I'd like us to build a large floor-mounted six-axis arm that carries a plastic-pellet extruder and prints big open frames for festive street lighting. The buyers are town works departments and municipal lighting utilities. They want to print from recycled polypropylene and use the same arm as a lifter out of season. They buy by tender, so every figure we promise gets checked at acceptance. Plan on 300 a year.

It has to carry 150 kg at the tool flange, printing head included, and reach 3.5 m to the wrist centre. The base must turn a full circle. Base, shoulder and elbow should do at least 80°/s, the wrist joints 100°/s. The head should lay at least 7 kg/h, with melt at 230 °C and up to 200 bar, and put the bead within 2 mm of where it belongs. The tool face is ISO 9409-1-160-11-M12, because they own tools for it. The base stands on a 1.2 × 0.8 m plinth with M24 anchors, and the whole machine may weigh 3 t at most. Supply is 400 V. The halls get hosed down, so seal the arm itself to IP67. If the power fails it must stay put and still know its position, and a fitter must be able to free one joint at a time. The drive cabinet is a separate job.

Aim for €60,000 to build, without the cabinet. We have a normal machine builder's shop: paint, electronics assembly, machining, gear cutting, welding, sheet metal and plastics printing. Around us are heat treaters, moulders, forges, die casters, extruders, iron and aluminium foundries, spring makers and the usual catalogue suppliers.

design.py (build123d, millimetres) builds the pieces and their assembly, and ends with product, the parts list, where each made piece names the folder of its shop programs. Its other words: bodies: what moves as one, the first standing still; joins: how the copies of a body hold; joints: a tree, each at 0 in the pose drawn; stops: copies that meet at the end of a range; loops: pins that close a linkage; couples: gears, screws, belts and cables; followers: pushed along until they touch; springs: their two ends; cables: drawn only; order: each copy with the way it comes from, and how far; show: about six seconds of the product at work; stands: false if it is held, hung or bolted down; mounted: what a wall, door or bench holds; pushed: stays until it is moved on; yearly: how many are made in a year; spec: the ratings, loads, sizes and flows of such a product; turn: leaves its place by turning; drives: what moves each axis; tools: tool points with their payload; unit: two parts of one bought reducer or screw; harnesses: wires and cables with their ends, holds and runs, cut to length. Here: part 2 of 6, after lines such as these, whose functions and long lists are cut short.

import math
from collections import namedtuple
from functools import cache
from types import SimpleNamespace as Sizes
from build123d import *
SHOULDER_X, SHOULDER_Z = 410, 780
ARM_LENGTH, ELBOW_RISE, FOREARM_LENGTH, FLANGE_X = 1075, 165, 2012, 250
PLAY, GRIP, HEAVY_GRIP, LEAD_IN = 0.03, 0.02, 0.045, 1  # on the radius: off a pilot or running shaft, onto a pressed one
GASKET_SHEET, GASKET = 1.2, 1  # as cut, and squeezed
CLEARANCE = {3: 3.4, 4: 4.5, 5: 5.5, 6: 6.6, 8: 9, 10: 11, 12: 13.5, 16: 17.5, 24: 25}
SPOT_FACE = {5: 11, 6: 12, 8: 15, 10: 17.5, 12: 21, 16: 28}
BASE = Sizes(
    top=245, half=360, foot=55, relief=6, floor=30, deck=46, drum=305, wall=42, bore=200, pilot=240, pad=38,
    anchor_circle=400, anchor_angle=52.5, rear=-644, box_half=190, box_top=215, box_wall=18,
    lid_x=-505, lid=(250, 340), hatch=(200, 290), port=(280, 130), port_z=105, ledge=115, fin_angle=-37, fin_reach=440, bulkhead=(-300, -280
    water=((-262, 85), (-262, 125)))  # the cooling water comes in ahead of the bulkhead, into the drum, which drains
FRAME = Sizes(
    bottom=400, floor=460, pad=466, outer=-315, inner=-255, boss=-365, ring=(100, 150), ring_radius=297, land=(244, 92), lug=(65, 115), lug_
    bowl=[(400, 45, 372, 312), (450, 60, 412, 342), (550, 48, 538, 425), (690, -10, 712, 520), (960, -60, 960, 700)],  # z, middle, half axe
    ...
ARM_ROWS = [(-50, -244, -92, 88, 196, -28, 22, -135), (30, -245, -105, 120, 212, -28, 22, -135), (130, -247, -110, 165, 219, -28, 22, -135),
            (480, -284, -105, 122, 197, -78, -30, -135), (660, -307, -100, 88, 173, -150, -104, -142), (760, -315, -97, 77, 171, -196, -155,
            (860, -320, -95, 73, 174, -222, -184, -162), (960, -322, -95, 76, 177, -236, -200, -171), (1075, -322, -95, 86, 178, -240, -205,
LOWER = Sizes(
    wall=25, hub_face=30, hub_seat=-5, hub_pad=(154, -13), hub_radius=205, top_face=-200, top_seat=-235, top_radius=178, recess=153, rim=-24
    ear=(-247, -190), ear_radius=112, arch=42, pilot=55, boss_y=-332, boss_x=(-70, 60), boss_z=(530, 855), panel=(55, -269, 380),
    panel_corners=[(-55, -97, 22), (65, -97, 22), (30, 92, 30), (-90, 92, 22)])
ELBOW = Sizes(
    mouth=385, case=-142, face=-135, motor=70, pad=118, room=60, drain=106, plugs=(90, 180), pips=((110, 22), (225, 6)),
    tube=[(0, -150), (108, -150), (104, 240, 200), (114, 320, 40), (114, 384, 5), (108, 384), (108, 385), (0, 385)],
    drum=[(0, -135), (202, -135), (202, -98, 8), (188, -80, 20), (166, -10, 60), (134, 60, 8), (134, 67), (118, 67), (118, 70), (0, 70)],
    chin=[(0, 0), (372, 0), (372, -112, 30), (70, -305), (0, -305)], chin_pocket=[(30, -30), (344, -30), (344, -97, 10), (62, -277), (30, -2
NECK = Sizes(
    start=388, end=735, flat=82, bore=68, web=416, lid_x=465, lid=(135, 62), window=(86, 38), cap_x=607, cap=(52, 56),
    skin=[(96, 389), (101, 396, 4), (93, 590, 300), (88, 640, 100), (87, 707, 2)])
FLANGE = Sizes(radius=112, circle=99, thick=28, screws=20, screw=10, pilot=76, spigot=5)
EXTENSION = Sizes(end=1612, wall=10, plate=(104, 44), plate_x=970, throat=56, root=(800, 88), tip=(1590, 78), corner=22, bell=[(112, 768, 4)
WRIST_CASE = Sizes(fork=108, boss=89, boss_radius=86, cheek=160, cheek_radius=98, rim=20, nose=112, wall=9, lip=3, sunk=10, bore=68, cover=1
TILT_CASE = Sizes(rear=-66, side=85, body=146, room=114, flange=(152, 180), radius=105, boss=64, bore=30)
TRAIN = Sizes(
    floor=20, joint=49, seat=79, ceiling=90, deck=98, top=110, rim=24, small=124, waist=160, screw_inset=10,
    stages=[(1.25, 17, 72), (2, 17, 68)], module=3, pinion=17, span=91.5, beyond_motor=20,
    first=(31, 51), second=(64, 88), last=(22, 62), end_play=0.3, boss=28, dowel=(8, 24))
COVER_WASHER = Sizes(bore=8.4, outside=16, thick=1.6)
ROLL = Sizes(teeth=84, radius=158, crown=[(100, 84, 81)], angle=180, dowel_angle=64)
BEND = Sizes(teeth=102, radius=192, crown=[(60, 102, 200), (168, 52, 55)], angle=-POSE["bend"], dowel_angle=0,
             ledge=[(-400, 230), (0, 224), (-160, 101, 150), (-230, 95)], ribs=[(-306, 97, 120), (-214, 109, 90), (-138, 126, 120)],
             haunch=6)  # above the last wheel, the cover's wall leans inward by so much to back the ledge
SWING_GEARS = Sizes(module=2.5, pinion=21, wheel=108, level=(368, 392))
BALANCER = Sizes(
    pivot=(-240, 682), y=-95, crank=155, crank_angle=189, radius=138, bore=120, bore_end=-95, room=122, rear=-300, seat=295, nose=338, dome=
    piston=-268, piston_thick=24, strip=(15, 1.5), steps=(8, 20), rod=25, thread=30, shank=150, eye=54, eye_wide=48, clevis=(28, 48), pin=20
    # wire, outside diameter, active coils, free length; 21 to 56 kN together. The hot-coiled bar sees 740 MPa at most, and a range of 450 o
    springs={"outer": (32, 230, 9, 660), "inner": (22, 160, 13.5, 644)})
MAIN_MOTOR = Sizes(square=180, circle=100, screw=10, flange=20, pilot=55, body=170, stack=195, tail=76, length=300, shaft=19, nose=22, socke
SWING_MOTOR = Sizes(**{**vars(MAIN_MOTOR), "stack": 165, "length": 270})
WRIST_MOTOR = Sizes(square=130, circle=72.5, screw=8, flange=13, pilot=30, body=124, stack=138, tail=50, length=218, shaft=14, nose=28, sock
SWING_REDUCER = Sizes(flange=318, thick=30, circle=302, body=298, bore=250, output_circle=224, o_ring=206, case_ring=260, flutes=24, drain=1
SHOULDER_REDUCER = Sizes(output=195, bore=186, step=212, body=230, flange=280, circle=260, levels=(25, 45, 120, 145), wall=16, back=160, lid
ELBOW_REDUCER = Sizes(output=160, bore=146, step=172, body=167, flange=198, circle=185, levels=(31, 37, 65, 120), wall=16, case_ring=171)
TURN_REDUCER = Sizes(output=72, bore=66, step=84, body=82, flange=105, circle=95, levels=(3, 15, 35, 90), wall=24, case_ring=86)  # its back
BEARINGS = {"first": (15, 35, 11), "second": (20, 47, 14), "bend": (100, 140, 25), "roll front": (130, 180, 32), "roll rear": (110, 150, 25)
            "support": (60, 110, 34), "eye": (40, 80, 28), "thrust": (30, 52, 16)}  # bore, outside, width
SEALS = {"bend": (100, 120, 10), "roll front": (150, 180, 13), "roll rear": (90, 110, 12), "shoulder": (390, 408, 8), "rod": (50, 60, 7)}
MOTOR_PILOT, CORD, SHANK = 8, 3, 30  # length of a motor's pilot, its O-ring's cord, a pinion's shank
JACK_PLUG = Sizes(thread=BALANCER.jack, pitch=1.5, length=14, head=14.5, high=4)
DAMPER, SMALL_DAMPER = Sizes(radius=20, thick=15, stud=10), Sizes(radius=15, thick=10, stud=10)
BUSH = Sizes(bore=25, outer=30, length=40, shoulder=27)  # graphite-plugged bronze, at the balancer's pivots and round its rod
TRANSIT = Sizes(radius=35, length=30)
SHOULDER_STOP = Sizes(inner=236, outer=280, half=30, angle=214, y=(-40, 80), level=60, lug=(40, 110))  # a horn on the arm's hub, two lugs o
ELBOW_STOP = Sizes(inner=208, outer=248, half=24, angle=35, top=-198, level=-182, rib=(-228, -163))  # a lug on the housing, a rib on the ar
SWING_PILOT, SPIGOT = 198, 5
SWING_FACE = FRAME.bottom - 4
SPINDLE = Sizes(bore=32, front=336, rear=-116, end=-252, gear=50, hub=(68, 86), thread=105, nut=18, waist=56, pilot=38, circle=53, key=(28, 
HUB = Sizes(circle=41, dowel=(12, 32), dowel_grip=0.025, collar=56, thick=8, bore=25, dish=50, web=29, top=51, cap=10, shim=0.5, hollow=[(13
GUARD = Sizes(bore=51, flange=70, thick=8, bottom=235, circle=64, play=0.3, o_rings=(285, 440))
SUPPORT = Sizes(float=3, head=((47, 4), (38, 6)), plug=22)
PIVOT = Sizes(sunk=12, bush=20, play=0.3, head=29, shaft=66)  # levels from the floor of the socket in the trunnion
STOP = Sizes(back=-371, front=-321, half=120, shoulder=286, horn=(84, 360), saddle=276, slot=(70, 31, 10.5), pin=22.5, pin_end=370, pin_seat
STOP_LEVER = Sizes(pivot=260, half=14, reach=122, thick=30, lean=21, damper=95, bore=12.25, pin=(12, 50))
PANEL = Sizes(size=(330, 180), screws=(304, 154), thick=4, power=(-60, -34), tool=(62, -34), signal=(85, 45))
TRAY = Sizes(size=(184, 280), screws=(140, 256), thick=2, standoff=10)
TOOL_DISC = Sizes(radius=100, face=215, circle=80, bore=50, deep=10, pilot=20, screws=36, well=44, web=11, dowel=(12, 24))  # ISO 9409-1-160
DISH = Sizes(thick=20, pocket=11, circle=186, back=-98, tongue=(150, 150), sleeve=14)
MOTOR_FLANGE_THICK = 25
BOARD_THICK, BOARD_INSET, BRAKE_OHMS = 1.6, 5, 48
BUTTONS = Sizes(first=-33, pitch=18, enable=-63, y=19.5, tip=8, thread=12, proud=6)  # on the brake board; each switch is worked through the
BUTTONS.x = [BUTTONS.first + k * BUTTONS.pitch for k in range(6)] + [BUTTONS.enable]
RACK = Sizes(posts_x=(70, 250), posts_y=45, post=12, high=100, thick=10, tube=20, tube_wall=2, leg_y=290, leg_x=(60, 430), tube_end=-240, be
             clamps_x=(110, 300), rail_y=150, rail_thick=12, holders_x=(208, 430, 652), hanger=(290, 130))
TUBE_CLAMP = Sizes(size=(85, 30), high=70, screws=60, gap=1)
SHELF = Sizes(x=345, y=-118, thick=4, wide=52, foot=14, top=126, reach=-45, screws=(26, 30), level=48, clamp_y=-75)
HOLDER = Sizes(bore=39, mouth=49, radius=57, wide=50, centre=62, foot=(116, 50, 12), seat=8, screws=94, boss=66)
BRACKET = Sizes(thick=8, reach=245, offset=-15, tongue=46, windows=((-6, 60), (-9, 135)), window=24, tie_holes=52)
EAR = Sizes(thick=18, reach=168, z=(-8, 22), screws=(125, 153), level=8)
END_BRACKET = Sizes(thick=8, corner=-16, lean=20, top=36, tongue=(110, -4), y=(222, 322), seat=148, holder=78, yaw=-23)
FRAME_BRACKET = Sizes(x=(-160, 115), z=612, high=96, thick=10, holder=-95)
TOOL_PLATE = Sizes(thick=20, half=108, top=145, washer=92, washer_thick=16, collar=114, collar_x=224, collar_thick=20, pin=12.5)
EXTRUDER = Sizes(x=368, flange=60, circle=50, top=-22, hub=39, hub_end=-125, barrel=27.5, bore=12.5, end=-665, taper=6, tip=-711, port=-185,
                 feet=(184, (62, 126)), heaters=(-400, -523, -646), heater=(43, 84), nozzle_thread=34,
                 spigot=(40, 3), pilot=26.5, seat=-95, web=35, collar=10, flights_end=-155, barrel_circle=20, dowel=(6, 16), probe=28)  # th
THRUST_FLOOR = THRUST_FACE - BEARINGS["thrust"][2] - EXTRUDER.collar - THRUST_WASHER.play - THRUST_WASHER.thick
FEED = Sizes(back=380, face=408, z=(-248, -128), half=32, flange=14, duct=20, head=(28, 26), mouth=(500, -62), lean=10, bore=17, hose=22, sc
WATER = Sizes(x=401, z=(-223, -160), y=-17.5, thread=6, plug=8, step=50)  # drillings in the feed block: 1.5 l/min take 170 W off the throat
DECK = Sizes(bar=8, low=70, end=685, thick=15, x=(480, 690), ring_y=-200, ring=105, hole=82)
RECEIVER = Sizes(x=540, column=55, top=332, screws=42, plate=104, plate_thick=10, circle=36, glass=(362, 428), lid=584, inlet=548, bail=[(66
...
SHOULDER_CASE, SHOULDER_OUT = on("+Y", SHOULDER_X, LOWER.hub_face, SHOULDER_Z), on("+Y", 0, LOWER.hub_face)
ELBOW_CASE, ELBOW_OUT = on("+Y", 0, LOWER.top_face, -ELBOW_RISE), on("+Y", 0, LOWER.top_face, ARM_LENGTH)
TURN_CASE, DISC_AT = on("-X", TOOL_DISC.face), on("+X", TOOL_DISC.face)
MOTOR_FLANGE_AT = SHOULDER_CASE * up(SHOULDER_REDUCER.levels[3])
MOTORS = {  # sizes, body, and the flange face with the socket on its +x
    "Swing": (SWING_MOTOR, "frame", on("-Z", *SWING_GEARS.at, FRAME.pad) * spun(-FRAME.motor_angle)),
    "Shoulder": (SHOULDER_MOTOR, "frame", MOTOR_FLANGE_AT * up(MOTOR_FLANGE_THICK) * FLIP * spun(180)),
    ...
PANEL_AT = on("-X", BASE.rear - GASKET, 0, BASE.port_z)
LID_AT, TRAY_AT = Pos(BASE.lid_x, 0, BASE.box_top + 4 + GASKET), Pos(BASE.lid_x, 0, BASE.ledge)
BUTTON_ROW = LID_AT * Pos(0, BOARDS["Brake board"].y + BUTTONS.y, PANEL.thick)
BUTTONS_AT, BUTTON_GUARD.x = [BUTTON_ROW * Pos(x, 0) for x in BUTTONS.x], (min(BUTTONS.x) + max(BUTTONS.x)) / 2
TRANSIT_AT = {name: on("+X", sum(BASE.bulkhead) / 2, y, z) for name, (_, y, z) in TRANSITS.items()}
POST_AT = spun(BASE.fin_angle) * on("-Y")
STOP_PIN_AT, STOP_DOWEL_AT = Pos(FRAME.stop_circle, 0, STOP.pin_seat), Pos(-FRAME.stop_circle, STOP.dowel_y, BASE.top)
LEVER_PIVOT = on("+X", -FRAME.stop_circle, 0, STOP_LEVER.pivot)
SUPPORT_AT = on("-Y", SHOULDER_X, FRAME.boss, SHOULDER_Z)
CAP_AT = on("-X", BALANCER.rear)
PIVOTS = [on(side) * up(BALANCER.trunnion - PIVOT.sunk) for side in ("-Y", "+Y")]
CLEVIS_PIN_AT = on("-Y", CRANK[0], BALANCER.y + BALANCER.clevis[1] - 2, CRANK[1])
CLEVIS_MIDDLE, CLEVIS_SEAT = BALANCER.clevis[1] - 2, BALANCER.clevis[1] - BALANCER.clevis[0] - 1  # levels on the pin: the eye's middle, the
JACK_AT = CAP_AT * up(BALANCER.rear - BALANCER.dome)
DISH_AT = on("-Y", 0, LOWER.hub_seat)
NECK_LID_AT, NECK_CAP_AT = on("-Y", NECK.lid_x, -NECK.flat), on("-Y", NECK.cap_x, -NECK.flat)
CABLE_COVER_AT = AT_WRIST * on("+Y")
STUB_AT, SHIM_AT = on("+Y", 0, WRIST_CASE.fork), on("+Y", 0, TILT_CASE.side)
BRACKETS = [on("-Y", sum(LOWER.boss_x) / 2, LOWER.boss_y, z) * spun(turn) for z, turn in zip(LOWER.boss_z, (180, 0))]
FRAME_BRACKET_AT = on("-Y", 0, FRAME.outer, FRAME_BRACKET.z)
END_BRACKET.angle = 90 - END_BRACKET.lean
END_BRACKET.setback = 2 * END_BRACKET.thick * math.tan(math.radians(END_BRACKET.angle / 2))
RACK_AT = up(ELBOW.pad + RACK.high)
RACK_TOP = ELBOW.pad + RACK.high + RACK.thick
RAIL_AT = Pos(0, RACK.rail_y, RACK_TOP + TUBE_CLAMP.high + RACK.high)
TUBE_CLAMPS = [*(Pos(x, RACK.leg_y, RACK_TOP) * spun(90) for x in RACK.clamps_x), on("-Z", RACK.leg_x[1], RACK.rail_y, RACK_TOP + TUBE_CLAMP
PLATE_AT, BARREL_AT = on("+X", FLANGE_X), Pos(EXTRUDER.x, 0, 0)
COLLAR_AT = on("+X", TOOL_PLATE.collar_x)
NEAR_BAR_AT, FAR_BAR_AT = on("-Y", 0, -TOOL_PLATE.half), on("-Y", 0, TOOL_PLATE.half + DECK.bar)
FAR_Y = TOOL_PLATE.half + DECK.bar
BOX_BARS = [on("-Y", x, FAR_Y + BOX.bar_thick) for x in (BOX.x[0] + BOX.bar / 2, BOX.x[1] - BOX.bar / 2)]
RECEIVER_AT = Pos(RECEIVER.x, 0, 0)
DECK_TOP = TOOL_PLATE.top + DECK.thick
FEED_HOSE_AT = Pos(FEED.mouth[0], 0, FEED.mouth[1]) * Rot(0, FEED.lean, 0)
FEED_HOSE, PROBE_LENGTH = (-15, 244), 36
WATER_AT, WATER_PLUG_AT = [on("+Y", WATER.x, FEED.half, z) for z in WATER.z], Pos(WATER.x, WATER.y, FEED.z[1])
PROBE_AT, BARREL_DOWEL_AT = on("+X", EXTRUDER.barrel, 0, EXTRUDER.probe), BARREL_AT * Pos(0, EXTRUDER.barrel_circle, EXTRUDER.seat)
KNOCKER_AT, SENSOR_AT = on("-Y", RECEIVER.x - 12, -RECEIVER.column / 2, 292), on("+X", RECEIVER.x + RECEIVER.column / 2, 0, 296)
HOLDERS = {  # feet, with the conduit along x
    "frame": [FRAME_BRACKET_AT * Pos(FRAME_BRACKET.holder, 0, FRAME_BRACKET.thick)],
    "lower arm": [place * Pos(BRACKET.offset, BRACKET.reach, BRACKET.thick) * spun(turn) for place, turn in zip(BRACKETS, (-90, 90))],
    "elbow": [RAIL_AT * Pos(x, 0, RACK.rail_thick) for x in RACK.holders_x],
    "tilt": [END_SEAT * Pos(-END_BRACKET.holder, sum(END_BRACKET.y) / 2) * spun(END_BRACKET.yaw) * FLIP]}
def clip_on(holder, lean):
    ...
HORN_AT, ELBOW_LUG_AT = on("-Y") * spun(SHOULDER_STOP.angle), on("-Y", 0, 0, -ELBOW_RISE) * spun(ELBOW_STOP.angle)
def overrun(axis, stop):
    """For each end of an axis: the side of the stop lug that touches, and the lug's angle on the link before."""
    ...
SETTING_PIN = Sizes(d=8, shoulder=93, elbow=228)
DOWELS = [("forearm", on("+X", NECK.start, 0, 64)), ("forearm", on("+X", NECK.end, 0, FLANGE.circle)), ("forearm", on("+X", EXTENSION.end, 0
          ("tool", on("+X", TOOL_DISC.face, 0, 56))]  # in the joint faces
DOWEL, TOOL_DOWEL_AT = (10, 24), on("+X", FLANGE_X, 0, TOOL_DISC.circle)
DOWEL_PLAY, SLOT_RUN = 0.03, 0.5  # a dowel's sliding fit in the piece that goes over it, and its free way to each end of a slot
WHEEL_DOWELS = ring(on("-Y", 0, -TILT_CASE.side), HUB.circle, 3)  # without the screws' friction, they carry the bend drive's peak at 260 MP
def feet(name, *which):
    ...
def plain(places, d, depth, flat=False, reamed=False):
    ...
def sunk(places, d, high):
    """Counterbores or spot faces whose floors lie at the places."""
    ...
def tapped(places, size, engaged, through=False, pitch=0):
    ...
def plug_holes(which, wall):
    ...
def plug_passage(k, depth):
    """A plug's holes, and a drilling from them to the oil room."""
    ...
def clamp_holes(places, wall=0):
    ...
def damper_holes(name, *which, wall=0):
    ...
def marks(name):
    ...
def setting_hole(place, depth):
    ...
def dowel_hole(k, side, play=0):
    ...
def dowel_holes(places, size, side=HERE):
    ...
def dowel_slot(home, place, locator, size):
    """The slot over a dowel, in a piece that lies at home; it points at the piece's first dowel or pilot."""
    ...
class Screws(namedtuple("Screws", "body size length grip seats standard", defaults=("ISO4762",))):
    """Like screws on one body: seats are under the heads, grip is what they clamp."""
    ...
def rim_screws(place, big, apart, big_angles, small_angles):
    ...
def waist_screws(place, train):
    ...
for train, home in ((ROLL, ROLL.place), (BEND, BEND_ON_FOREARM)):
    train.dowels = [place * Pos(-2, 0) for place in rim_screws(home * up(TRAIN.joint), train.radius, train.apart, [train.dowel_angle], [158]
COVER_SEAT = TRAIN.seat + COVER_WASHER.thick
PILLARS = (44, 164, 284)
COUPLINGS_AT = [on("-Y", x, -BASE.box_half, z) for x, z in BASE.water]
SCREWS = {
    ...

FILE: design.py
    "Roll cover screw": Screws("elbow", 8, 45, COVER_SEAT - TRAIN.joint, rim_screws(ROLL.place * up(COVER_SEAT), ROLL.radius, ROLL.apart, range(-112, 113, 32), range(90, 271, 45))),
    "Shelf screw": Screws("elbow", 6, 16, SHELF.thick, grid(on("-Y", SHELF.x, SHELF.y - SHELF.thick, SHELF.level), *SHELF.screws)),
    "Rack screw": Screws("elbow", 10, 130, RACK.high + RACK.thick, [Pos(x, side * RACK.posts_y, RACK_TOP) for x in RACK.posts_x for side in (-1, 1)]),
    "Tube clamp screw": Screws("elbow", 10, 80, TUBE_CLAMP.high, [s for place in TUBE_CLAMPS[:2] for s in grid(place * up(TUBE_CLAMP.high), TUBE_CLAMP.screws, 0)]),
    "Rail screw": Screws("elbow", 10, 180, TUBE_CLAMP.high + RACK.high, grid(TUBE_CLAMPS[2] * up(TUBE_CLAMP.high), TUBE_CLAMP.screws, 0)),
    "Neck screw": Screws("forearm", 16, 50, NECK.web - NECK.start, ring(on("+X", NECK.web), SPINDLE.circle, 10)),
    "Neck lid screw": Screws("forearm", 5, 12, PANEL.thick, grid(NECK_LID_AT * up(PANEL.thick), NECK.lid[0] - 24, 0), "ISO7380"),
    "Neck cap screw": Screws("forearm", 8, 30, PANEL.thick + NECK.flat - NECK.bore - 0.5, [NECK_CAP_AT * up(PANEL.thick)], "ISO7380"),
    "Extension screw": Screws("forearm", FLANGE.screw, 45, FLANGE.thick, ring(on("-X", NECK.end - FLANGE.thick), FLANGE.circle, FLANGE.screws, 9)),
    "Wrist screw": Screws("forearm", FLANGE.screw, 45, FLANGE.thick, ring(on("-X", EXTENSION.end - FLANGE.thick), FLANGE.circle, FLANGE.screws, 9)),
    "Bend cover screw": Screws("forearm", 8, 45, COVER_SEAT - TRAIN.joint, rim_screws(BEND_ON_FOREARM * up(COVER_SEAT), BEND.radius, BEND.apart, range(-126, 127, 36), range(100, 261, 40))
                               + waist_screws(BEND_ON_FOREARM * up(COVER_SEAT), BEND)),
    "Cable cover screw": Screws("forearm", 6, 25, 13, rim_screws(CABLE_COVER_AT * up(WRIST_CASE.cheek + 13), WRIST_CASE.cheek_radius, BEND.apart, (-88, -30, 30, 88), (85, 148, 212, 275))),
    "End bracket screw": Screws("tilt", 10, 25, END_BRACKET.thick, [on("+X", TILT_CASE.flange[1] + END_BRACKET.thick, y, EAR.level) for y in EAR.screws]),
    "Bend wheel screw": Screws("tilt", 10, 70, WRIST_CASE.fork + HUB.web - TILT_CASE.side, ring(BEND.place * up(HUB.web), HUB.circle, [a for a in range(0, 360, 24) if a % 120])),
    "Stub axle screw": Screws("tilt", 10, 70, 51, ring(STUB_AT * up(TRAIN.floor + HUB.thick), HUB.circle, 6, 30)),
    "Turn case screw": Screws("tilt", 8, 35, 20, ring(on("+X", TILT_CASE.flange[1] + 20), TURN_REDUCER.circle, 16, 11.25)),
    "Tilt cover screw": Screws("tilt", 5, 12, PANEL.thick + GASKET, ring(on("-X", TILT_CASE.rear - PANEL.thick - GASKET), 65, 4)),
    "Tool disc screw": Screws("tool", 8, 25, TOOL_DISC.web, ring(DISC_AT * up(TOOL_DISC.web), TOOL_DISC.screws, 12)),
    "Collar screw": Screws("tool", 8, 35, 18, [COLLAR_AT * on("-X", -16, -145, TOOL_PLATE.collar_thick / 2)]),
    "Tool screw": Screws("tool", 12, 50, 23, ring(PLATE_AT * up(23), TOOL_DISC.circle, range(120, 421, 30))),
    "Gear motor screw": Screws("tool", 10, 45, 28, [PLATE_AT * Pos(side * EXTRUDER.feet[0] / 2, z, TOOL_PLATE.thick + 28) for side in (-1, 1) for z in EXTRUDER.feet[1]]),
    "Hub screw": Screws("tool", 8, 25, 12, ring(BARREL_AT * on("-Z", z=EXTRUDER.top - 12), EXTRUDER.circle, 4, 45)),
    "Barrel screw": Screws("tool", 6, 50, EXTRUDER.web, ring(BARREL_AT * up(EXTRUDER.seat + EXTRUDER.web), EXTRUDER.barrel_circle, 6)),
    "Feed block screw": Screws("tool", 6, 12, 5.5, grid(on("+X", FEED.face - 7, 0, sum(FEED.z) / 2), 0, FEED.screws[1])),
    "Chute screw": Screws("tool", 5, 25, FEED.flange, grid(on("+X", FEED.face + FEED.flange, 0, sum(FEED.z) / 2), *FEED.screws)),
    "Near bar screw": Screws("tool", 8, 20, DECK.bar, grid(NEAR_BAR_AT * Pos(FLANGE_X + TOOL_PLATE.thick / 2, 94, DECK.bar), 0, 30), "ISO7380"),
    "Far bar screw": Screws("tool", 8, 20, DECK.bar, [on("+Y", FLANGE_X + TOOL_PLATE.thick / 2, FAR_Y, z) for z in (20, 42, 82, 106)], "ISO7380"),
    "Column screw": Screws("tool", 5, 25, DECK.thick, grid(RECEIVER_AT * on("-Z", z=TOOL_PLATE.top), RECEIVER.screws, RECEIVER.screws)),
    "Receiver plate screw": Screws("tool", 5, 16, 4, grid(RECEIVER_AT * up(RECEIVER.top + 4), RECEIVER.screws, RECEIVER.screws)),
    "Receiver screw": Screws("tool", 6, 20, RECEIVER.plate_thick, ring(RECEIVER_AT * on("-Z", z=RECEIVER.top), RECEIVER.circle, 4)),
    "Box bar screw": Screws("tool", 6, 16, BOX.bar_thick, [s for place in BOX_BARS for s in grid(place * Pos(0, 91) * FLIP, 0, 22)]),
    "Box screw": Screws("tool", 8, 20, BOX.bar_thick, [s for place in BOX_BARS for s in grid(place * Pos(0, 282, BOX.bar_thick), 0, 196)], "ISO7380"),
    "Duct screw": Screws("tool", 5, 10, DUCT.thick, grid(on("+Y", sum(DUCT.x) / 2, FAR_Y + DUCT.thick, DUCT.z[1] - 14), 120, 0))}
for axis_name, (motor, body, flange) in MOTORS.items():
    SCREWS[f"{axis_name} motor screw"] = Screws(body, motor.screw, {20: 40, 13: 30, 11: 25}[motor.flange], motor.flange, ring(flange * up(-motor.flange) * FLIP, motor.circle, 4, 45))
for body, holders in HOLDERS.items():
    SCREWS[f"{body.capitalize()} holder screw"] = Screws(body, 8, 16, HOLDER.seat, [s for place in holders for s in grid(place * up(HOLDER.seat), HOLDER.screws, 0)], "ISO7380")


def clear(name, sink=0, past=0):
    return SCREWS[f"{name} screw"].clear(sink, past)


def tap(name, wall=0):
    return SCREWS[f"{name} screw"].tap(wall)


def holes_of(home, *groups):
    return [hole._replace(place=home.inverse() * hole.place) for group in groups for hole in group]


ROLL.washers, BEND.washers = (under(SCREWS[f"{axis} cover screw"].seats, COVER_WASHER.thick) for axis in ("Roll", "Bend"))
BATTERY_NUTS = under(SCREWS["Battery screw"].seats, SCREWS["Battery screw"].grip + TRAY.thick)
ANCHOR_SEATS = ring(up(BASE.foot + 1), BASE.anchor_circle, [m + s * BASE.anchor_angle for m in (0, 180) for s in (-1, 1)])  # for the site's M24 anchors
HOLDER_SEATS = grid(up(HOLDER.seat), HOLDER.screws, 0)
GUIDE_HOLES = [Pos(side * 325, side * 245, BASE.foot) for side in (-1, 1)]
GAUGE_HOLES = ring(ELBOW_OUT * up(-3), 170, (-20, -90, -160))  # for the calibration tool
CHIN_HOLES = [on("+Y", x, ELBOW.web, z) for x, z in ((224, -154), (220, -122), (268, -122))]  # for fixtures
HOLES = {
    "base": holes_of(HERE, sunk(ANCHOR_SEATS, 40, 2), plain(ANCHOR_SEATS, CLEARANCE[24], BASE.foot + 8), plain(GUIDE_HOLES, 20, BASE.foot),
                     tap("Swing case"), tap("Stop block"), plain([STOP_DOWEL_AT], STOP.dowel[0], STOP.dowel[1] / 2 + 3, reamed=True), tap("Post"),
                     tap("Panel"), tap("Tray", 20), tap("Lid"), sunk(under(SCREWS["Earth screw"].seats, 1), 24, 2), tap("Earth"), plain(ring(up(BASE.floor), BASE.drain, 4), 20, BASE.floor),
                     tapped(COUPLINGS_AT, 14, BASE.box_wall, True, 1), tapped(feet("Tool cable clamp", 1), 8, 8)),
    "stop_block": holes_of(HERE, clear("Stop block"), plain([STOP_DOWEL_AT * FLIP], STOP.dowel[0], STOP.dowel[1] / 2 + 3, reamed=True), damper_holes("Damper", 0, 1),
                           plain([LEVER_PIVOT * up(STOP_LEVER.pin[1] / 2)], STOP_LEVER.pin[0], STOP_LEVER.pin[1] + 3, reamed=True)),
    "stop_lever": plain([up(STOP_LEVER.thick)], STOP_LEVER.bore, STOP_LEVER.thick + 1),
    "post": holes_of(POST_AT, clear("Post"), marks("post")),
    "panel": holes_of(PANEL_AT, clear("Panel"), tap("Power socket", PANEL.thick), tap("Signal socket", PANEL.thick)),
    "panel_gasket": holes_of(PANEL_AT * up(-GASKET), clear("Panel")),
    "lid": holes_of(LID_AT, clear("Lid"), tapped(BUTTONS_AT, BUTTONS.thread, PANEL.thick, True, 0.75), tap("Button guard", PANEL.thick)),
    "button_guard": holes_of(BUTTON_ROW, clear("Button guard")),
    "lid_gasket": holes_of(LID_AT * up(-GASKET), clear("Lid")),
    "tray": holes_of(TRAY_AT, clear("Tray"), plain(under(BATTERY_NUTS, -TRAY.thick), 5.4, 3, reamed=True),
                     plain(under(SCREWS["Board screw"].seats, BOARD_THICK + TRAY.standoff - TRAY.thick), 4.2, 3, reamed=True)),
    "swing_case": holes_of(HERE, clear("Swing case"), plug_passage(9, SWING_REDUCER.flange - SWING_REDUCER.bore)),
    "swing_output": holes_of(HERE, tap("Swing output")),
    "guard_tube": holes_of(HERE, clear("Guard")),
    "frame": holes_of(HERE, clear("Swing output", 22), tap("Guard"), tap("Swing motor"), clear("Stop pin", 4), sunk([STOP_PIN_AT * FLIP], 2 * STOP.pin, STOP.pin_seat - FRAME.bottom + 1),
                      tap("Shoulder case"), tap("Frame bracket"), plug_holes([0], 58), clamp_holes(feet("Arm clamp", 0) + feet("Frame clamp", 0) + feet("Tool cable clamp", 0)),
                      tapped([on("-Y", side * FRAME.lift_x, FRAME.lift_y, FRAME.lift_z) for side in (-1, 1)], 20, 36),
                      tapped(ring(on("-Y", SHOULDER_X, FRAME.ring[0], SHOULDER_Z), 296, [73]), 16, 50, True), marks("frame"),
                      setting_hole(on("-Y", SHOULDER_X, FRAME.outer, SHOULDER_Z - SETTING_PIN.shoulder), FRAME.inner - FRAME.outer + 2)),
    "stop_pin": holes_of(STOP_PIN_AT, tap("Stop pin")),
    "support_shaft": tapped([up(SUPPORT.head[1][1])], 16, 24) + holes_of(SUPPORT_AT, tap("Shaft plug")),  # for the puller
    "shoulder_case": holes_of(SHOULDER_CASE, clear("Shoulder case"), tap("Motor flange")),
    "shoulder_output": holes_of(SHOULDER_OUT, clear("Shoulder output", 15)),
    "motor_flange": holes_of(MOTOR_FLANGE_AT, clear("Motor flange"), tap("Shoulder motor"), plug_holes([1, 2], MOTOR_FLANGE_THICK + MOTOR_PILOT)[2:]),
    "frame_bracket": holes_of(FRAME_BRACKET_AT, clear("Frame bracket"), tap("Frame holder", FRAME_BRACKET.thick)),
    "balancer_housing": holes_of(on("+X"), tap("Balancer cap"), sunk(PIVOTS, 2 * BUSH.bore, PIVOT.sunk), tap("Pivot", BALANCER.trunnion - PIVOT.sunk - BALANCER.room + 1)),
    "balancer_cap": holes_of(CAP_AT, clear("Balancer cap"), tapped([JACK_AT], JACK_PLUG.thread, 26, True, JACK_PLUG.pitch)),
    "rod_eye": tapped([on("-X", -BALANCER.shank)], BALANCER.thread, 40),

    "lower_arm": holes_of(HERE, tap("Shoulder output"), [hole._replace(depth=LOWER.hub_face - LOWER.hub_seat + 5) for hole in tap("Dish")],
                          sunk([CLEVIS_PIN_AT * up(CLEVIS_SEAT)], 2 * BALANCER.pin_head, 2 * BALANCER.clevis[1] - CLEVIS_SEAT),
                          sunk([CLEVIS_PIN_AT * up(-1)], 2 * BALANCER.pin, CLEVIS_SEAT + 1), tap("Clevis", 29), clear("Elbow output"), plain(GAUGE_HOLES, 6, 42, reamed=True),
                          tap("Arm bracket"), clamp_holes(feet("Arm clamp", 1)), tapped(feet("Arm clamp", 2), 8, 8), damper_holes("Damper", 2, 3),
                          setting_hole(on("-Y", 0, LOWER.ear[0] - 2, -SETTING_PIN.shoulder), 20), setting_hole(on("+Y", 0, ELBOW_STOP.rib[1], ARM_LENGTH - SETTING_PIN.elbow), 20)),
    "cable_dish": holes_of(DISH_AT, plain(SCREWS["Dish screw"].seats, DISH.sleeve, DISH.thick + 1)),
    "arm_bracket": holes_of(BRACKETS[0], clear("Arm bracket")[:2], tap("Lower arm holder", BRACKET.thick)[:2],
                            plain(grid(BRACKETS[0] * up(BRACKET.thick), BRACKET.tie_holes, 0), 6.5, BRACKET.thick + 1)),
    "elbow_case": holes_of(ELBOW_CASE, clear("Elbow case")),
    "elbow_output": holes_of(ELBOW_OUT, tap("Elbow output")),
    "elbow_housing": holes_of(HERE, tap("Elbow case"), tap("Elbow motor"), tap("Roll motor"), tap("Roll cover"), dowel_holes(ROLL.dowels, TRAIN.dowel), tap("Shelf"), tap("Rack"), plug_holes([3, 4], 26)[2:],
                              sunk(under(SCREWS["Rack screw"].seats, RACK.high + RACK.thick), 26, 3), plain(CHIN_HOLES, 24, 30), clamp_holes(feet("Motor clamp", 0)),
                              damper_holes("Small damper", 0, 1), marks("elbow_housing"), setting_hole(on("+Y", 0, ELBOW.face + 32, -ELBOW_RISE - SETTING_PIN.elbow), 32)),
    "roll_cover": holes_of(ROLL.place, clear("Roll cover", past=COVER_WASHER.thick), dowel_holes(ROLL.dowels[:1], TRAIN.dowel, FLIP), plug_holes([5, 6], 17), clamp_holes(feet("Branch clamp", 0))),
    "shelf": holes_of(HERE, clear("Shelf"), tapped(feet("Arm clamp", 3), 8, SHELF.thick, True)),
    "rack_plate": holes_of(RACK_AT, clear("Rack"), tap("Tube clamp", RACK.thick), tapped(feet("Motor clamp", 1), 8, RACK.thick, True)),
    "rail": holes_of(RAIL_AT, tap("Rail", RACK.rail_thick), tap("Elbow holder", RACK.rail_thick)),
    "spindle": holes_of(on("+X"), tap("Neck"), dowel_hole(0, -1)),
    "neck": holes_of(HERE, clear("Neck"), plain([seat * up(-FLANGE.thick) * FLIP for seat in SCREWS["Extension screw"].seats], CLEARANCE[FLANGE.screw], FLANGE.thick + 0.5),
                     tap("Neck lid", 14), clear("Neck cap", past=PANEL.thick), dowel_hole(0, 1), dowel_hole(1, -1), marks("neck")),
    "neck_lid": holes_of(NECK_LID_AT, clear("Neck lid")),
    "neck_cap": holes_of(NECK_CAP_AT, clear("Neck cap")),
    "extension": holes_of(HERE, tap("Extension"), plain([seat * up(-FLANGE.thick) * FLIP for seat in SCREWS["Wrist screw"].seats], CLEARANCE[FLANGE.screw], FLANGE.thick + 0.5), dowel_hole(1, 1, play=DOWEL_PLAY), dowel_hole(2, -1)),
    "wrist_housing": holes_of(AT_WRIST, tap("Wrist"), tap("Bend motor"), tap("Bend cover"), dowel_holes(BEND.dowels, TRAIN.dowel), tap("Cable cover"), dowel_hole(2, 1), clamp_holes(feet("Turn clamp", 0, 1)),
                              plain([AT_WRIST * on("+X", -150)], 2 * WRIST_CASE.cap, 40, flat=True), damper_holes("Small damper", 2, 3, wall=WRIST_CASE.wall + 1), marks("wrist_housing")),
    "bend_cover": holes_of(BEND_ON_FOREARM, clear("Bend cover", past=COVER_WASHER.thick), dowel_holes(BEND.dowels[:1], TRAIN.dowel, FLIP), plug_holes([7, 8], 17)),
    "cable_cover": holes_of(CABLE_COVER_AT, clear("Cable cover")),
    "end_bracket": holes_of(HERE, clear("End bracket"), tap("Tilt holder", END_BRACKET.thick)),
    "cable_gasket": holes_of(CABLE_COVER_AT * up(WRIST_CASE.cheek), clear("Cable cover")),
    "roll_wheel": tapped(ring(up(TRAIN.last[1]), 92, 2, 90), 10, 20),  # for the puller
    "bend_wheel": holes_of(BEND.place, clear("Bend wheel"), dowel_holes(WHEEL_DOWELS, (HUB.dowel[0] - HUB.dowel_grip, HUB.dowel[1]), FLIP)),
    "stub_axle": holes_of(STUB_AT, clear("Stub axle")),
    "shim": holes_of(SHIM_AT, clear("Stub axle")),
    "tilt_housing": holes_of(HERE, tap("Bend wheel", 28), dowel_holes(WHEEL_DOWELS, (HUB.dowel[0] + DOWEL_PLAY, HUB.dowel[1])), tap("Stub axle", 28), tap("Turn case"), tap("Tilt cover"),
                             tap("End bracket", EAR.thick), marks("tilt_housing")),
    "tilt_cover": holes_of(on("-X", TILT_CASE.rear - GASKET), clear("Tilt cover")),
    "tilt_gasket": holes_of(on("-X", TILT_CASE.rear), clear("Tilt cover")),
    "turn_case": holes_of(TURN_CASE, clear("Turn case"), tap("Turn motor")),
    "turn_output": holes_of(TURN_CASE, tap("Tool disc"), dowel_hole(3, -1), plug_passage(10, SPIGOT + TURN_REDUCER.levels[3] - TURN_REDUCER.wall)),
    "tool_disc": holes_of(DISC_AT, clear("Tool disc"), tap("Tool", FLANGE_X - TOOL_DISC.face), dowel_holes([TOOL_DOWEL_AT], TOOL_DISC.dowel), marks("tool_disc")),
    "collar": holes_of(COLLAR_AT, plain(SCREWS["Collar screw"].seats, CLEARANCE[8], 14.5), tap("Collar", 14),
                       plain([COLLAR_AT * on("-X", -TOOL_PLATE.collar, 0, TOOL_PLATE.collar_thick / 2)], CLEARANCE[8], 15)),
    "tool_plate": holes_of(PLATE_AT, clear("Tool", past=3), tap("Gear motor", TOOL_PLATE.thick), tap("Near bar"), tap("Far bar"),
                           plain([TOOL_DOWEL_AT * FLIP], TOOL_DISC.dowel[0], TOOL_PLATE.thick + 2, reamed=True), plain([PLATE_AT * FLIP], 2 * TOOL_PLATE.pin, TOOL_PLATE.thick + 2, reamed=True)),
    "tool_washer": holes_of(PLATE_AT * up(TOOL_PLATE.thick), clear("Tool", 13)),
    "gear_motor": holes_of(HERE, clear("Gear motor"), tap("Hub", 14)),
    "thrust_hub": holes_of(BARREL_AT, clear("Hub"), sunk(SCREWS["Barrel screw"].seats, 11, THRUST_FLOOR - EXTRUDER.seat - EXTRUDER.web), clear("Barrel"),
                           plain([BARREL_DOWEL_AT * FLIP], EXTRUDER.dowel[0] + DOWEL_PLAY, 11, reamed=True)),
    "barrel": holes_of(BARREL_AT, tap("Feed block"), tapped([BARREL_AT * on("-Z", z=EXTRUDER.end)], 30, EXTRUDER.nozzle_thread), tap("Barrel"),
                       plain([BARREL_DOWEL_AT], EXTRUDER.dowel[0], 11, reamed=True), tapped([BARREL_AT * up(z) * PROBE_AT for z in EXTRUDER.heaters], 6, 6)),
    "feed_block": holes_of(HERE, sunk(SCREWS["Feed block screw"].seats, SPOT_FACE[6], 7), plain(SCREWS["Feed block screw"].seats, CLEARANCE[6], 8), tap("Chute"),
                           [hole._replace(depth=FEED.half - WATER.y) for hole in tapped(WATER_AT, WATER.thread, 5)],
                           [hole._replace(depth=WATER.step) for hole in tapped([WATER_PLUG_AT], WATER.plug, WATER.plug)],
                           plain(under([WATER_PLUG_AT], WATER.step), 5, FEED.z[1] - WATER.z[0] + 2 - WATER.step)),
    "chute": holes_of(HERE, clear("Chute")),
    "near_bar": holes_of(NEAR_BAR_AT, clear("Near bar")),
    "far_bar": holes_of(FAR_BAR_AT, clear("Far bar"), tap("Box bar", DECK.bar), tap("Duct", DECK.bar), tapped(feet("Conduit clip", 0), 8, DECK.bar, True)),
    "deck": holes_of(up(TOOL_PLATE.top), clear("Column")),
    "column": holes_of(RECEIVER_AT, plain([RECEIVER_AT * up(RECEIVER.top)], 25, RECEIVER.top - DECK_TOP + 1), plain([FEED_HOSE_AT * up(FEED_HOSE[1] - 24) * FLIP], 2 * FEED.hose, 24, flat=True),
                       tap("Column"), tap("Receiver plate"), tapped([KNOCKER_AT], 8, 8), tapped([SENSOR_AT], 12, 16, True, 1)),
    "receiver_plate": holes_of(RECEIVER_AT * up(RECEIVER.top), clear("Receiver plate", 6), clear("Receiver")),
    "receiver": holes_of(RECEIVER_AT, tap("Receiver")),
    "box_bar": holes_of(BOX_BARS[0], clear("Box bar")[:2], clear("Box")[:2]),
    "junction_box": holes_of(HERE, tap("Box", 10)),
    "duct": holes_of(HERE, clear("Duct")),
    "holder": sunk(HOLDER_SEATS, SPOT_FACE[8], 5) + plain(HOLDER_SEATS, CLEARANCE[8], 9) + tapped([clip_on(HERE, lean) for lean in (-30, 0, 30)], 8, 8),
    "forearm_clamp": tapped([up(-1) * FLIP], 8, 14)}


def pocket_mouths(place, train, side=HERE):
    return [(place * Pos(*getattr(train, shaft)) * side, BEARINGS[shaft][1] / 2) for shaft in ("first", "second")]


LEAD_INS = {  # the chamfered mouths of the castings' bores, each with its radius
    "base": [(up(BASE.top), BASE.pilot)],
    "frame": [(on("-Z", z=SWING_FACE), SWING_PILOT), (up(FRAME.pad), FRAME.bore), (Pos(*SWING_GEARS.at, FRAME.pad), SWING_MOTOR.pilot),
              (on("+Y", SHOULDER_X, FRAME.ring[1], SHOULDER_Z), SHOULDER_REDUCER.body), (SUPPORT_AT, FRAME.shaft),
              *((on(side, BALANCER.pivot[0], y, BALANCER.pivot[1]), BUSH.outer) for side, y in (("-Y", FRAME.outer), ("+Y", FRAME.lug[1])))],
    "lower_arm": [(SHOULDER_OUT, LOWER.pilot), (ELBOW_OUT, LOWER.pilot - 10), (on("-Y", 0, LOWER.ear[0] - 2), BEARINGS["support"][1] / 2)],
    "elbow_housing": [(on("-Y", 0, ELBOW.face, -ELBOW_RISE), ELBOW_REDUCER.body), (on("+Y", 0, ELBOW.motor, -ELBOW_RISE), MAIN_MOTOR.pilot),
                      (ROLL.place * up(TRAIN.floor), BEARINGS["roll rear"][1] / 2), (on("+X", ELBOW.mouth), BEARINGS["roll front"][1] / 2),
                      (ROLL.place * Pos(*ROLL.motor) * FLIP, WRIST_MOTOR.pilot), *pocket_mouths(ROLL.place * up(TRAIN.floor), ROLL)],
    "wrist_housing": [*((on(side) * up(WRIST_CASE.fork + TRAIN.floor - deep), d / 2) for side in ("-Y", "+Y") for deep, d in ((0, BEARINGS["bend"][1]), (BEARINGS["bend"][2], SEALS["bend"][1]))),
                      *pocket_mouths(BEND.place * up(TRAIN.floor), BEND)],
    "tilt_housing": [(on("+X", TILT_CASE.flange[1]), TURN_REDUCER.body), *((on(side) * up(TILT_CASE.side), TILT_CASE.bore) for side in ("-Y", "+Y"))],
    "roll_cover": [(up(TRAIN.ceiling) * FLIP, SEALS["roll rear"][1] / 2), *pocket_mouths(up(TRAIN.ceiling), ROLL, FLIP)],
    "bend_cover": pocket_mouths(up(TRAIN.ceiling), BEND, FLIP),
    "balancer_housing": [(up(BALANCER.nose), BUSH.outer), (on("-Z", z=BALANCER.rear), BALANCER.bore)]}
NOTCHES = {name: (within(home, seats), wide) for name, home, seats, wide in (  # for the covers' screw heads
    ("roll_cover", ROLL.place, ROLL.washers, 17), ("bend_cover", BEND_ON_FOREARM, BEND.washers, 17), ("cable_cover", CABLE_COVER_AT, SCREWS["Cable cover screw"].seats, 13))}

SLOTS = {
    "roll_cover": dowel_slot(ROLL.place, *ROLL.dowels[::-1], TRAIN.dowel), "bend_cover": dowel_slot(BEND_ON_FOREARM, *BEND.dowels[::-1], TRAIN.dowel),
    "tool_disc": dowel_slot(DISC_AT, DOWELS[3][1], DISC_AT, DOWEL)}


def slot(name):
    place, face, depth = SLOTS[name]
    slab(face, 0, depth, place, CUT)


def notch(name):
    seats, wide = NOTCHES[name]
    for seat in seats:
        slab(oblong(30 + wide, wide, wide / 2, (15, 0)), 0, 32, seat, CUT)


def lead_in(name):
    add([place * Solid.revolve(Plane.XZ * outline([(0, 0), (radius + LEAD_IN, 0), (radius - LEAD_IN, -2 * LEAD_IN), (0, -2 * LEAD_IN)]), 360, Axis.Z)
         for place, radius in LEAD_INS[name]], mode=CUT)


def drill(name):
    """Cuts a piece's holes; threads are plain, at their major diameter."""
    for counterbores in (True, False):
        cutters = []
        for hole in HOLES[name]:
            if hole.flat == counterbores:
                radius, depth = hole.d / 2, hole.depth
                mouth = [(hole.thread / 2, 0), (hole.thread / 2, -hole.thread_depth), (radius, -hole.thread_depth)] if hole.thread else [(radius, 0)]
                profile = [(0, 0), *mouth, (radius, -depth), (0, -depth - (0 if hole.flat else 0.6 * radius))]
                cutters.append(hole.place * Solid.revolve(Plane.XZ * outline(profile), 360, Axis.Z))
        if cutters:
            add(cutters, mode=CUT)


# ================================================================ castings; stock is what the foundry leaves on machined faces
def housing_seat(name):
    return BEARINGS[name][1] / 2 - GRIP  # N6


def dome(radius, high):
    return Solid.revolve(Plane.XZ * outline([(0, -1), (radius + 1, -1), (radius - high, high, high), (0, high)]), 360, Axis.Z)


def base_casting(stock=0):
    b, wall, rim = BASE, BASE.box_wall, SWING_REDUCER.flange
    with BuildPart() as base:
        corner = [(b.half, -200, 30), (b.drum + 10, -130, 80), (b.drum + 10, 130, 80), (b.half, 200, 30), (b.half, 300, 40), (300, b.half, 40)]
        slab(outline([(*tuple(Vector(x, y).rotate(Axis.Z, turn))[:2], r) for turn in range(0, 360, 90) for x, y, r in corner]), b.relief, b.foot, edge=4)
        for seat in ANCHOR_SEATS:
            slab(disc(b.pad, point(seat)[:2]), -stock, b.foot + 2)
        turned([(0, b.relief + 5), (b.drum, b.relief + 5), (b.drum, b.foot + 8), (b.drum - 8, b.top - b.deck, 12), (rim, b.top - b.deck + 4, 4), (rim, b.top + stock), (0, b.top + stock)])
        for angle in (15, 75, 105, 255, 285, 345):  # gussets
            slab(outline([(b.drum - 15, 30), (b.drum + 15, 30), (rim - 5, b.top - 20), (b.drum - 15, b.top - 20)]), -11, 11, spun(angle) * on("-Y"), edge=4)
        slab(outline([(b.drum - 15, 110), (b.fin_reach, 170, 10), (b.fin_reach, b.top - 8, 10), (b.drum - 15, b.top - 8)]), -30, 0, spun(b.fin_angle) * on("-Y"))
        slab(oblong(40, 2 * b.half, at=(b.half + 18, 0)), 110, b.top, mode=CUT)  # the fin's corner stays behind the foot's edge
        box = oblong(2 * b.box_half, b.box_top - b.relief, 16, (0, (b.box_top + b.relief) / 2))
        slab(box, b.rear - stock, -b.bore, on("+X"))
        slab(oblong(80, 2 * STOP.half + 4, 8, (STOP.back + 39, 0)), b.box_top - 5, b.top + stock)  # pad for the stop block
        slab(oblong(*b.lid, 16, (b.lid_x, 0)), b.box_top - 5, b.box_top + 4 + stock)
        turned([(0, b.floor), (b.drum - b.wall, b.floor, 15), (b.drum - b.wall - 8, b.top - b.deck, 25), (b.bore, b.top - b.deck, 8),
                (b.bore, b.top - 8 + stock), (b.pilot - stock, b.top - 8 + stock), (b.pilot - stock, b.top + 10), (0, b.top + 10)], mode=CUT)
        room = oblong(2 * (b.box_half - wall), b.box_top - b.floor - wall - 2, 12, (0, (b.box_top - wall + b.floor + 2) / 2))
        for ends in ((b.rear + wall, b.bulkhead[0]), (b.bulkhead[1], -b.bore)):  # the bulkhead parts the sealed box from the drum, which drains through its floor
            slab(room, *ends, on("+X"), CUT)
        for place in TRANSIT_AT.values():
            barrel(TRANSIT.radius, -TRANSIT.length / 2, TRANSIT.length / 2, place, CUT)
        for side in (-1, 1):  # ledges for the board tray, each with an earth boss
            slab(oblong(b.hatch[0] - 20, 62, 8, (b.lid_x, side * (b.box_half - 44))), b.ledge - 20, b.ledge)
            barrel(11, b.ledge - 1, b.earth[1], Pos(b.lid_x, side * b.earth[0]))
        slab(oblong(*b.hatch, 20, (b.lid_x, 0)), b.box_top - 30, b.box_top + 20, mode=CUT)
        slab(oblong(*b.port, 20, (0, b.port_z)), b.rear - 10, b.rear + wall + 1, on("+X"), CUT)
    return base.part


def frame_casting(stock=0):
    f, shoulder, pivot = FRAME, on("+Y", SHOULDER_X, 0, SHOULDER_Z), on("+Y", BALANCER.pivot[0], 0, BALANCER.pivot[1])
    access = on("+Y", SHOULDER_X + CRANK[0], 0, SHOULDER_Z + CRANK[1])  # in line with the clevis when the arm stands upright
    with BuildPart() as frame:
        slab(oblong(1400, -2 * f.outer), f.bottom - 10, f.floor)
        across(outline([(300, f.floor - 10), (760, f.floor - 10), (760, 640), (590, 640), (400, 500, 80)]), f.inner - 20, f.ring[0] + 10)
        slab(outline(f.trough), 250, 800, on("+X"), CUT)
        barrel(SHOULDER_REDUCER.body + 10, 0, f.ring[0], shoulder, CUT)
        across(outline(f.well), -140, f.ring[0] - 2, CUT, edge=12)
        across(outline(f.cheek), f.outer, f.inner, edge=16)
        across(outline(f.web), f.ring[0], f.ring[1] - 4)
        lofted([(z, Face(Wire([Edge.make_ellipse(a, b, Plane(origin=(x, 0, 0)))]))) for z, x, a, b in f.bowl], mode=KEEP, ruled=False)
        s, (land, land_face) = SHOULDER_STOP, f.land
        for side, angle in overrun("shoulder", s):  # the horn's way, and its lugs
            home = on("-Y", SHOULDER_X, 0, SHOULDER_Z) * spun(angle)
            slab(oblong(90, 150, at=(s.outer - 37, side * (s.half + DAMPER.thick - 74))), -s.y[1] - 8, 6 - s.y[0], home, CUT)
            slab(outline([(s.inner, side * (s.half + DAMPER.thick)), (s.outer, side * (s.half + DAMPER.thick)), (s.outer - 18, side * s.lug[1], 6), (s.inner - 22, side * s.lug[1], 6)]),
                 -f.ring[0] - 10, -s.lug[0], home)
        turned([(0, land_face), (land, land_face, 3), (land + 2, f.ring[0]), (f.ring_radius, f.ring[0], 8), (f.ring_radius, f.ring[1] + stock), (0, f.ring[1] + stock)], shoulder)
        add([place * dome(11, 5) for place in ring(on("-Y", SHOULDER_X, f.ring[0], SHOULDER_Z), SHOULDER_REDUCER.circle, [*range(-15, 91, 15), *range(135, 211, 15)], -4)]  # behind the screws
            + [on("-Y", x, f.outer, z) * dome(6, 3) for x, z in f.pips])
        barrel(2 * STOP.pin, f.bottom + 20, STOP.pin_seat + 12, Pos(f.stop_circle, 0))
        slab(oblong(30, 30, 3, (0, f.pointer[1])), f.pointer[0] - 40, f.pointer[0], on("+X"))
        slab(outline([(270, -70), (316, -35, 15), (316, 35, 15), (270, 70)]), f.ring[0] + 2, f.ring[1] - 12, shoulder * spun(-76), edge=4)  # lifting eye
        slab(outline([(f.ring[0] + 10, f.floor - 10), (300, f.floor - 10), (170, 720, 30), (f.ring[0] + 10, 720)]), 88, 118, on("+X"), edge=6)  # buttress
        x, z = BALANCER.pivot
        across(outline([(x - 75, f.floor - 10), (x + 50, f.floor - 10), (x + 48, z + f.lug_top, 48), (x - 58, z + f.lug_top, 52)]), *f.lug, edge=6)
        turned([(0, f.boss - stock), (50, f.boss - stock), (50, f.boss + 1), (56, f.boss + 1, 5), (62, f.outer - 1, 16), (88, f.outer + 1), (88, f.outer + 20), (0, f.outer + 20)], shoulder)
        turned([(0, f.outer - 7), (50, f.outer - 7, 5), (62, f.outer + 4), (62, f.outer + 20), (0, f.outer + 20)], access)
        for side in (-1, 1):
            turned([(0, f.lift_y), (21, f.lift_y, 4), (23, f.inner - 10), (0, f.inner - 10)], on("+Y", side * f.lift_x, 0, f.lift_z))
        turned([(0, f.bottom), (27, f.bottom), (24, f.floor + 2, 12), (0, f.floor + 2)], Pos(0, f.outer + 8))  # boss between them
        slab(oblong(SWING_MOTOR.square, SWING_MOTOR.square, 30), f.floor - 5, f.pad + stock, Pos(*SWING_GEARS.at) * spun(f.motor_angle))
        barrel(GUARD.flange + 2, f.floor - 5, f.pad + stock)
        barrel(SWING_REDUCER.bore, f.bottom - 4 - stock, f.bottom + 5)
        barrel(f.bore - stock, f.bottom - 20, f.pad + 10, mode=CUT)
        barrel(SWING_PILOT - stock, f.bottom - 20, f.bottom + 4, mode=CUT)
        barrel(SWING_MOTOR.pilot - stock, f.pad - 12 + stock, f.pad + 10, Pos(*SWING_GEARS.at), CUT)
        barrel(32, f.bottom - 10, f.pad, Pos(*SWING_GEARS.at), CUT)
        barrel(SHOULDER_REDUCER.body - stock, land_face - 2, f.ring[1] + 10, shoulder, CUT)
        barrel(f.shaft - stock, f.boss - 10, f.inner + 1, shoulder, CUT)
        barrel(38, f.outer - 10, f.inner + 1, access, CUT)
        barrel(BUSH.shoulder - stock, f.outer - 1, f.lug[1] + 1, pivot, CUT)
        for place in PIVOTS:
            barrel(BUSH.outer - stock, PIVOT.bush + stock, PIVOT.bush + 60, CYLINDER * place, CUT)
    return frame.part


def arm_section(row, wall=0):
    _, near, back, front, crease_x, crease_y, far, far_back = row
    slant = wall * math.hypot(1, (crease_x - front) / (crease_y - near))
    return outline([(back + wall, near + wall, 26 - wall / 2), (front - slant * 0.6, near + wall, 26 - wall / 2), (crease_x - slant, crease_y - wall / 4, 18 - wall / 2),
                    (crease_x - slant - 14, far - wall, 16 - wall / 2), (far_back + slant, far - wall, 22 - wall / 2)])

def lower_arm_casting(stock=0):
    a, hub, top = LOWER, on("+Y"), on("+Y", 0, 0, ARM_LENGTH)
    rows = eased(ARM_ROWS, 19)
    with BuildPart() as arm:
        lofted([(row[0], arm_section(row)) for row in rows], ruled=False)
        for z in a.boss_z:
            for x in a.boss_x:
                turned([(0, a.boss_y - stock), (16, a.boss_y - stock), (22, a.boss_y + 62), (0, a.boss_y + 62)], on("+Y", x, 0, z))
        lofted([(row[0] - 1, arm_section(row, a.wall)) for row in rows[:-1]], mode=CUT, ruled=False)
        slab(outline([(a.ear[1] - 1, -80), (a.ear[1] - 1, a.arch, 85), (a.hub_seat + 1, a.arch, 40), (a.hub_seat + 1, -80)]), -250, 250, on("+X"), CUT)  # the fork's mouth
        slab(outline(a.panel_corners), -11, 20, Pos(*a.panel) * Rot(8, 0, 0) * on("-Y"), CUT)  # sunk panel
        turned([(0, a.hub_pad[1]), (*a.hub_pad, 3), (a.hub_pad[0], a.hub_seat), (a.hub_radius, a.hub_seat, 5), (a.hub_radius, a.hub_face + stock), (0, a.hub_face + stock)], hub)
        turned([(0, a.ear[0] - 2), (a.ear_radius - 12, a.ear[0] - 2), (a.ear_radius, a.ear[0] + 12, 8), (a.ear_radius - 6, a.ear[1], 8), (0, a.ear[1])], hub)
        turned([(0, a.rim), (a.top_radius, a.rim, 6), (a.top_radius, a.top_face - 3), (a.recess + 8, a.top_face - 3),
                (a.recess + 8, a.top_face + stock), (0, a.top_face + stock)], top)
        barrel(a.recess, a.top_seat - 150, a.top_seat - stock, top, CUT)
        barrel(ELBOW_REDUCER.flange + 10, a.top_face + stock, 0, top, CUT)
        turned(sleeve(a.recess + 8, ELBOW_STOP.outer + 6, a.top_face - 3, 0), top, CUT)
        s, reach = ELBOW_STOP, ELBOW_STOP.half + SMALL_DAMPER.thick
        back, front = ([point(spun(angle), radius, side * reach)[:2] for radius in (100, 500)] for side, angle in overrun("elbow", s))
        slab(((disc(s.outer + 8) - disc(s.inner)) & outline(back + front[::-1])).face(), -s.rib[1], -s.rib[0], on("-Y", 0, 0, ARM_LENGTH))
        for angle in PILLARS:  # hollows between the screws' pads
            slab(outline([(84, 0, 10), (143, -56, 12), (143, 56, 12)]), -5, 10, on("-Y", 0, a.top_seat, ARM_LENGTH) * spun(angle + 60), CUT)
        s = SHOULDER_STOP
        horn = [(a.hub_radius - 20, s.y[0], 6), (s.outer, s.y[0], 20), (s.outer, s.y[1], 4), (s.inner, s.y[1], 4), (s.inner, a.hub_face - 4, 8), (a.hub_radius - 20, a.hub_face - 4)]
        slab(outline(horn), -s.half, s.half, HORN_AT * on("+Y"))
        slab(outline([(a.rim - 1, ARM_LENGTH + 2), (a.rim - 100, ARM_LENGTH - 160), (a.rim - 100, ARM_LENGTH + 2)]), -220, 220, on("+X"), CUT)
        cheek = outline([(-116, 150), (-130, 150), (CRANK[0] - 46, CRANK[1] + 20, 40), (CRANK[0] - 46, CRANK[1] - 46, 44), (CRANK[0] + 46, CRANK[1] - 46, 44)])
        across(cheek, BALANCER.y - BALANCER.clevis[1], BALANCER.y - BALANCER.clevis[0], edge=3)  # clevis
        across(cheek, BALANCER.y + BALANCER.clevis[0], a.hub_seat - 14, edge=3)
        barrel(BALANCER.pin_head - 1, CLEVIS_SEAT - 3, CLEVIS_SEAT + stock, CLEVIS_PIN_AT)
        barrel(a.pilot - stock, a.hub_pad[1] - 1, a.hub_face + 10, hub, CUT)
        barrel(a.pilot - 10 - stock, a.top_seat - 10, a.top_face + 10, top, CUT)
        _, outside, wide = BEARINGS["support"]
        barrel(housing_seat("support") - stock, a.ear[0] - 10, a.ear[0] + wide - stock, hub, CUT)
        barrel(outside / 2 - 12, a.ear[0], a.ear[1] + 1, hub, CUT)
    return arm.part


def gear_room(train, stock):
    """Hollows a gear case and sinks its seats."""
    slab(pear(train.radius, TRAIN.small, train.apart, TRAIN.rim), TRAIN.floor, TRAIN.joint + 10, train.place, CUT)
    barrel(WRIST_MOTOR.pilot - stock, -10, TRAIN.floor + 1, train.place * Pos(*train.motor), CUT)
    for place in ring(train.place * Pos(*train.motor), WRIST_MOTOR.circle, 4, 45):  # bosses keep the motor's screws out of the oil
        barrel(WRIST_MOTOR.screw - 0.5, TRAIN.floor - 1, TRAIN.boss, place)
    if not stock:
        for name in ("first", "second"):
            _, outside, wide = BEARINGS[name]
            turned(bearing_pocket(outside, wide), train.place * Pos(*getattr(train, name), TRAIN.floor), CUT)


def bearing_pocket(outside, wide):
    """A blind seat whose floor is relieved under the inner ring."""
    return [(0, 1), (outside / 2, 1), (outside / 2, -wide), (outside / 2 - 3, -wide), (outside / 2 - 3, -wide - 1), (0, -wide - 1)]


def elbow_housing_casting(stock=0):
    e, along, axis = ELBOW, on("+X"), on("+Y", 0, 0, -ELBOW_RISE)
    front, rear = housing_seat("roll front"), housing_seat("roll rear")
    pocket = LOWER.top_face + ELBOW_REDUCER.levels[3] + 4
    with BuildPart() as oil_room:
        turned([(0, pocket - 1), (128, pocket - 1), (72, e.motor - 26, 15), (0, e.motor - 26)], axis)
        for angle in e.plugs:
            slab(oblong(60, 28, 13, (e.drain - 16, 0)), pocket, e.motor - 26, axis * spun(angle))
        barrel(e.room + 20, -200, 200, along, CUT)
    with BuildPart() as housing:
        across(outline(e.chin), -62, 56, edge=24)
        across(outline(e.chin_pocket), e.web, 60, CUT)
        turned([(r, x + stock * (x == e.mouth), *rest) for r, x, *rest in e.tube], along)
        turned([(r, y + stock * ((y == e.motor) - (y == e.face)), *rest) for r, y, *rest in e.drum], axis)
        barrel(ROLL.radius + 7, TRAIN.joint - 2, TRAIN.top, ROLL.place, CUT)  # room for the gear cover
        slab(pear(ROLL.radius, TRAIN.small, ROLL.apart), 2, TRAIN.joint + stock, ROLL.place)
        slab(oblong(WRIST_MOTOR.square + 4, WRIST_MOTOR.square + 4, 20, ROLL.motor), -stock, 5, ROLL.place)
        slab(oblong(36, 100, 6, (15 - ROLL.apart - TRAIN.small, 0)), 2, TRAIN.joint - 1, ROLL.place)  # datum pad
        barrel(15, -2, 3, ROLL.place * Pos(79, -74))  # fills the nook between tube, drum and gear case
        for x in RACK.posts_x:  # pads for the hose rack
            slab(oblong(46, 130, 20, (x, 0)), 60, e.pad + 2)
        across(oblong(56, 76, 10, (SHELF.x, 48)), SHELF.y, -60, edge=3)
        add([Rot(-angle, 0, 0) * on("-Y", x, -e.tube[2][0]) * dome(9, 5) for x, angle in e.pips])
        s = ELBOW_STOP
        lug = [(s.half + 30, -40), (s.half + 22, e.face, 10), (s.half, s.rib[1] + 8), (s.half, s.top)]
        slab(outline([(side * u, -y, *rest) for side in (-1, 1) for u, y, *rest in lug[::side]]), s.inner, s.outer, ELBOW_LUG_AT * on("+X"))
        slab(oblong(70, 2 * s.half, at=(s.inner - 30, 0)), 40, -e.face - 4, ELBOW_LUG_AT)  # rib from the lug to the drum
        across(oblong(32, 70, 14, (0, 19 - ELBOW_RISE - SETTING_PIN.elbow)), e.face + 4, e.face + 32)
        barrel(ELBOW_REDUCER.flange + 7, e.face - 60, e.face - stock, axis, CUT)
        turned(sleeve(e.drum[1][0], ELBOW_REDUCER.flange + 7, e.face - 10, e.face + 1), axis, CUT)
        barrel(122, e.motor + stock, e.motor + 60, axis, CUT)
        turned(sleeve(118, 122, e.motor - 3, e.motor + 10), axis, CUT)
        body = ELBOW_REDUCER.body
        turned([(0, e.face - 10), (body - stock, e.face - 10), (body - stock, e.face + 20), (body + 2, e.face + 20), (body + 2, pocket, 3), (0, pocket)], axis, CUT)
        add(oil_room.part, mode=CUT)
        barrel(MAIN_MOTOR.pilot - stock, 0, e.motor + 10, axis, CUT)
        gear_room(ROLL, stock)
        turned([(0, e.case - 30), (rear - stock, e.case - 30), (rear - stock, SPINDLE.rear - stock), (e.room + 8, SPINDLE.rear - stock), (e.room, -80), (e.room, 150),
                (front - 8, 260), (front - 8, SPINDLE.front + stock), (front - stock, SPINDLE.front + stock), (front - stock, e.mouth + 10), (0, e.mouth + 10)], along, CUT)
    return housing.part


def neck_casting(stock=0):
    n = NECK
    with BuildPart() as neck:
        turned([(SPINDLE.bore, n.start - stock), (n.skin[0][0], n.start - stock), *n.skin, (FLANGE.radius, n.end - FLANGE.thick), (FLANGE.radius, n.end + stock),
                (n.bore + 1, n.end + stock), (n.bore + 1, n.web, 3), (SPINDLE.bore, n.web)], on("+X"))
        for side in (-1, 1):  # flats
            slab(outline([(n.start + 4, side * 110), (n.start + 6, side * n.flat, 2), (650, side * n.flat, 30), (690, side * 110)]), -110, 110, mode=CUT)
        across(oblong(*n.window, n.window[1] / 2 - 1, (n.lid_x, 0)), -n.flat - 25, 0, CUT)
    return neck.part
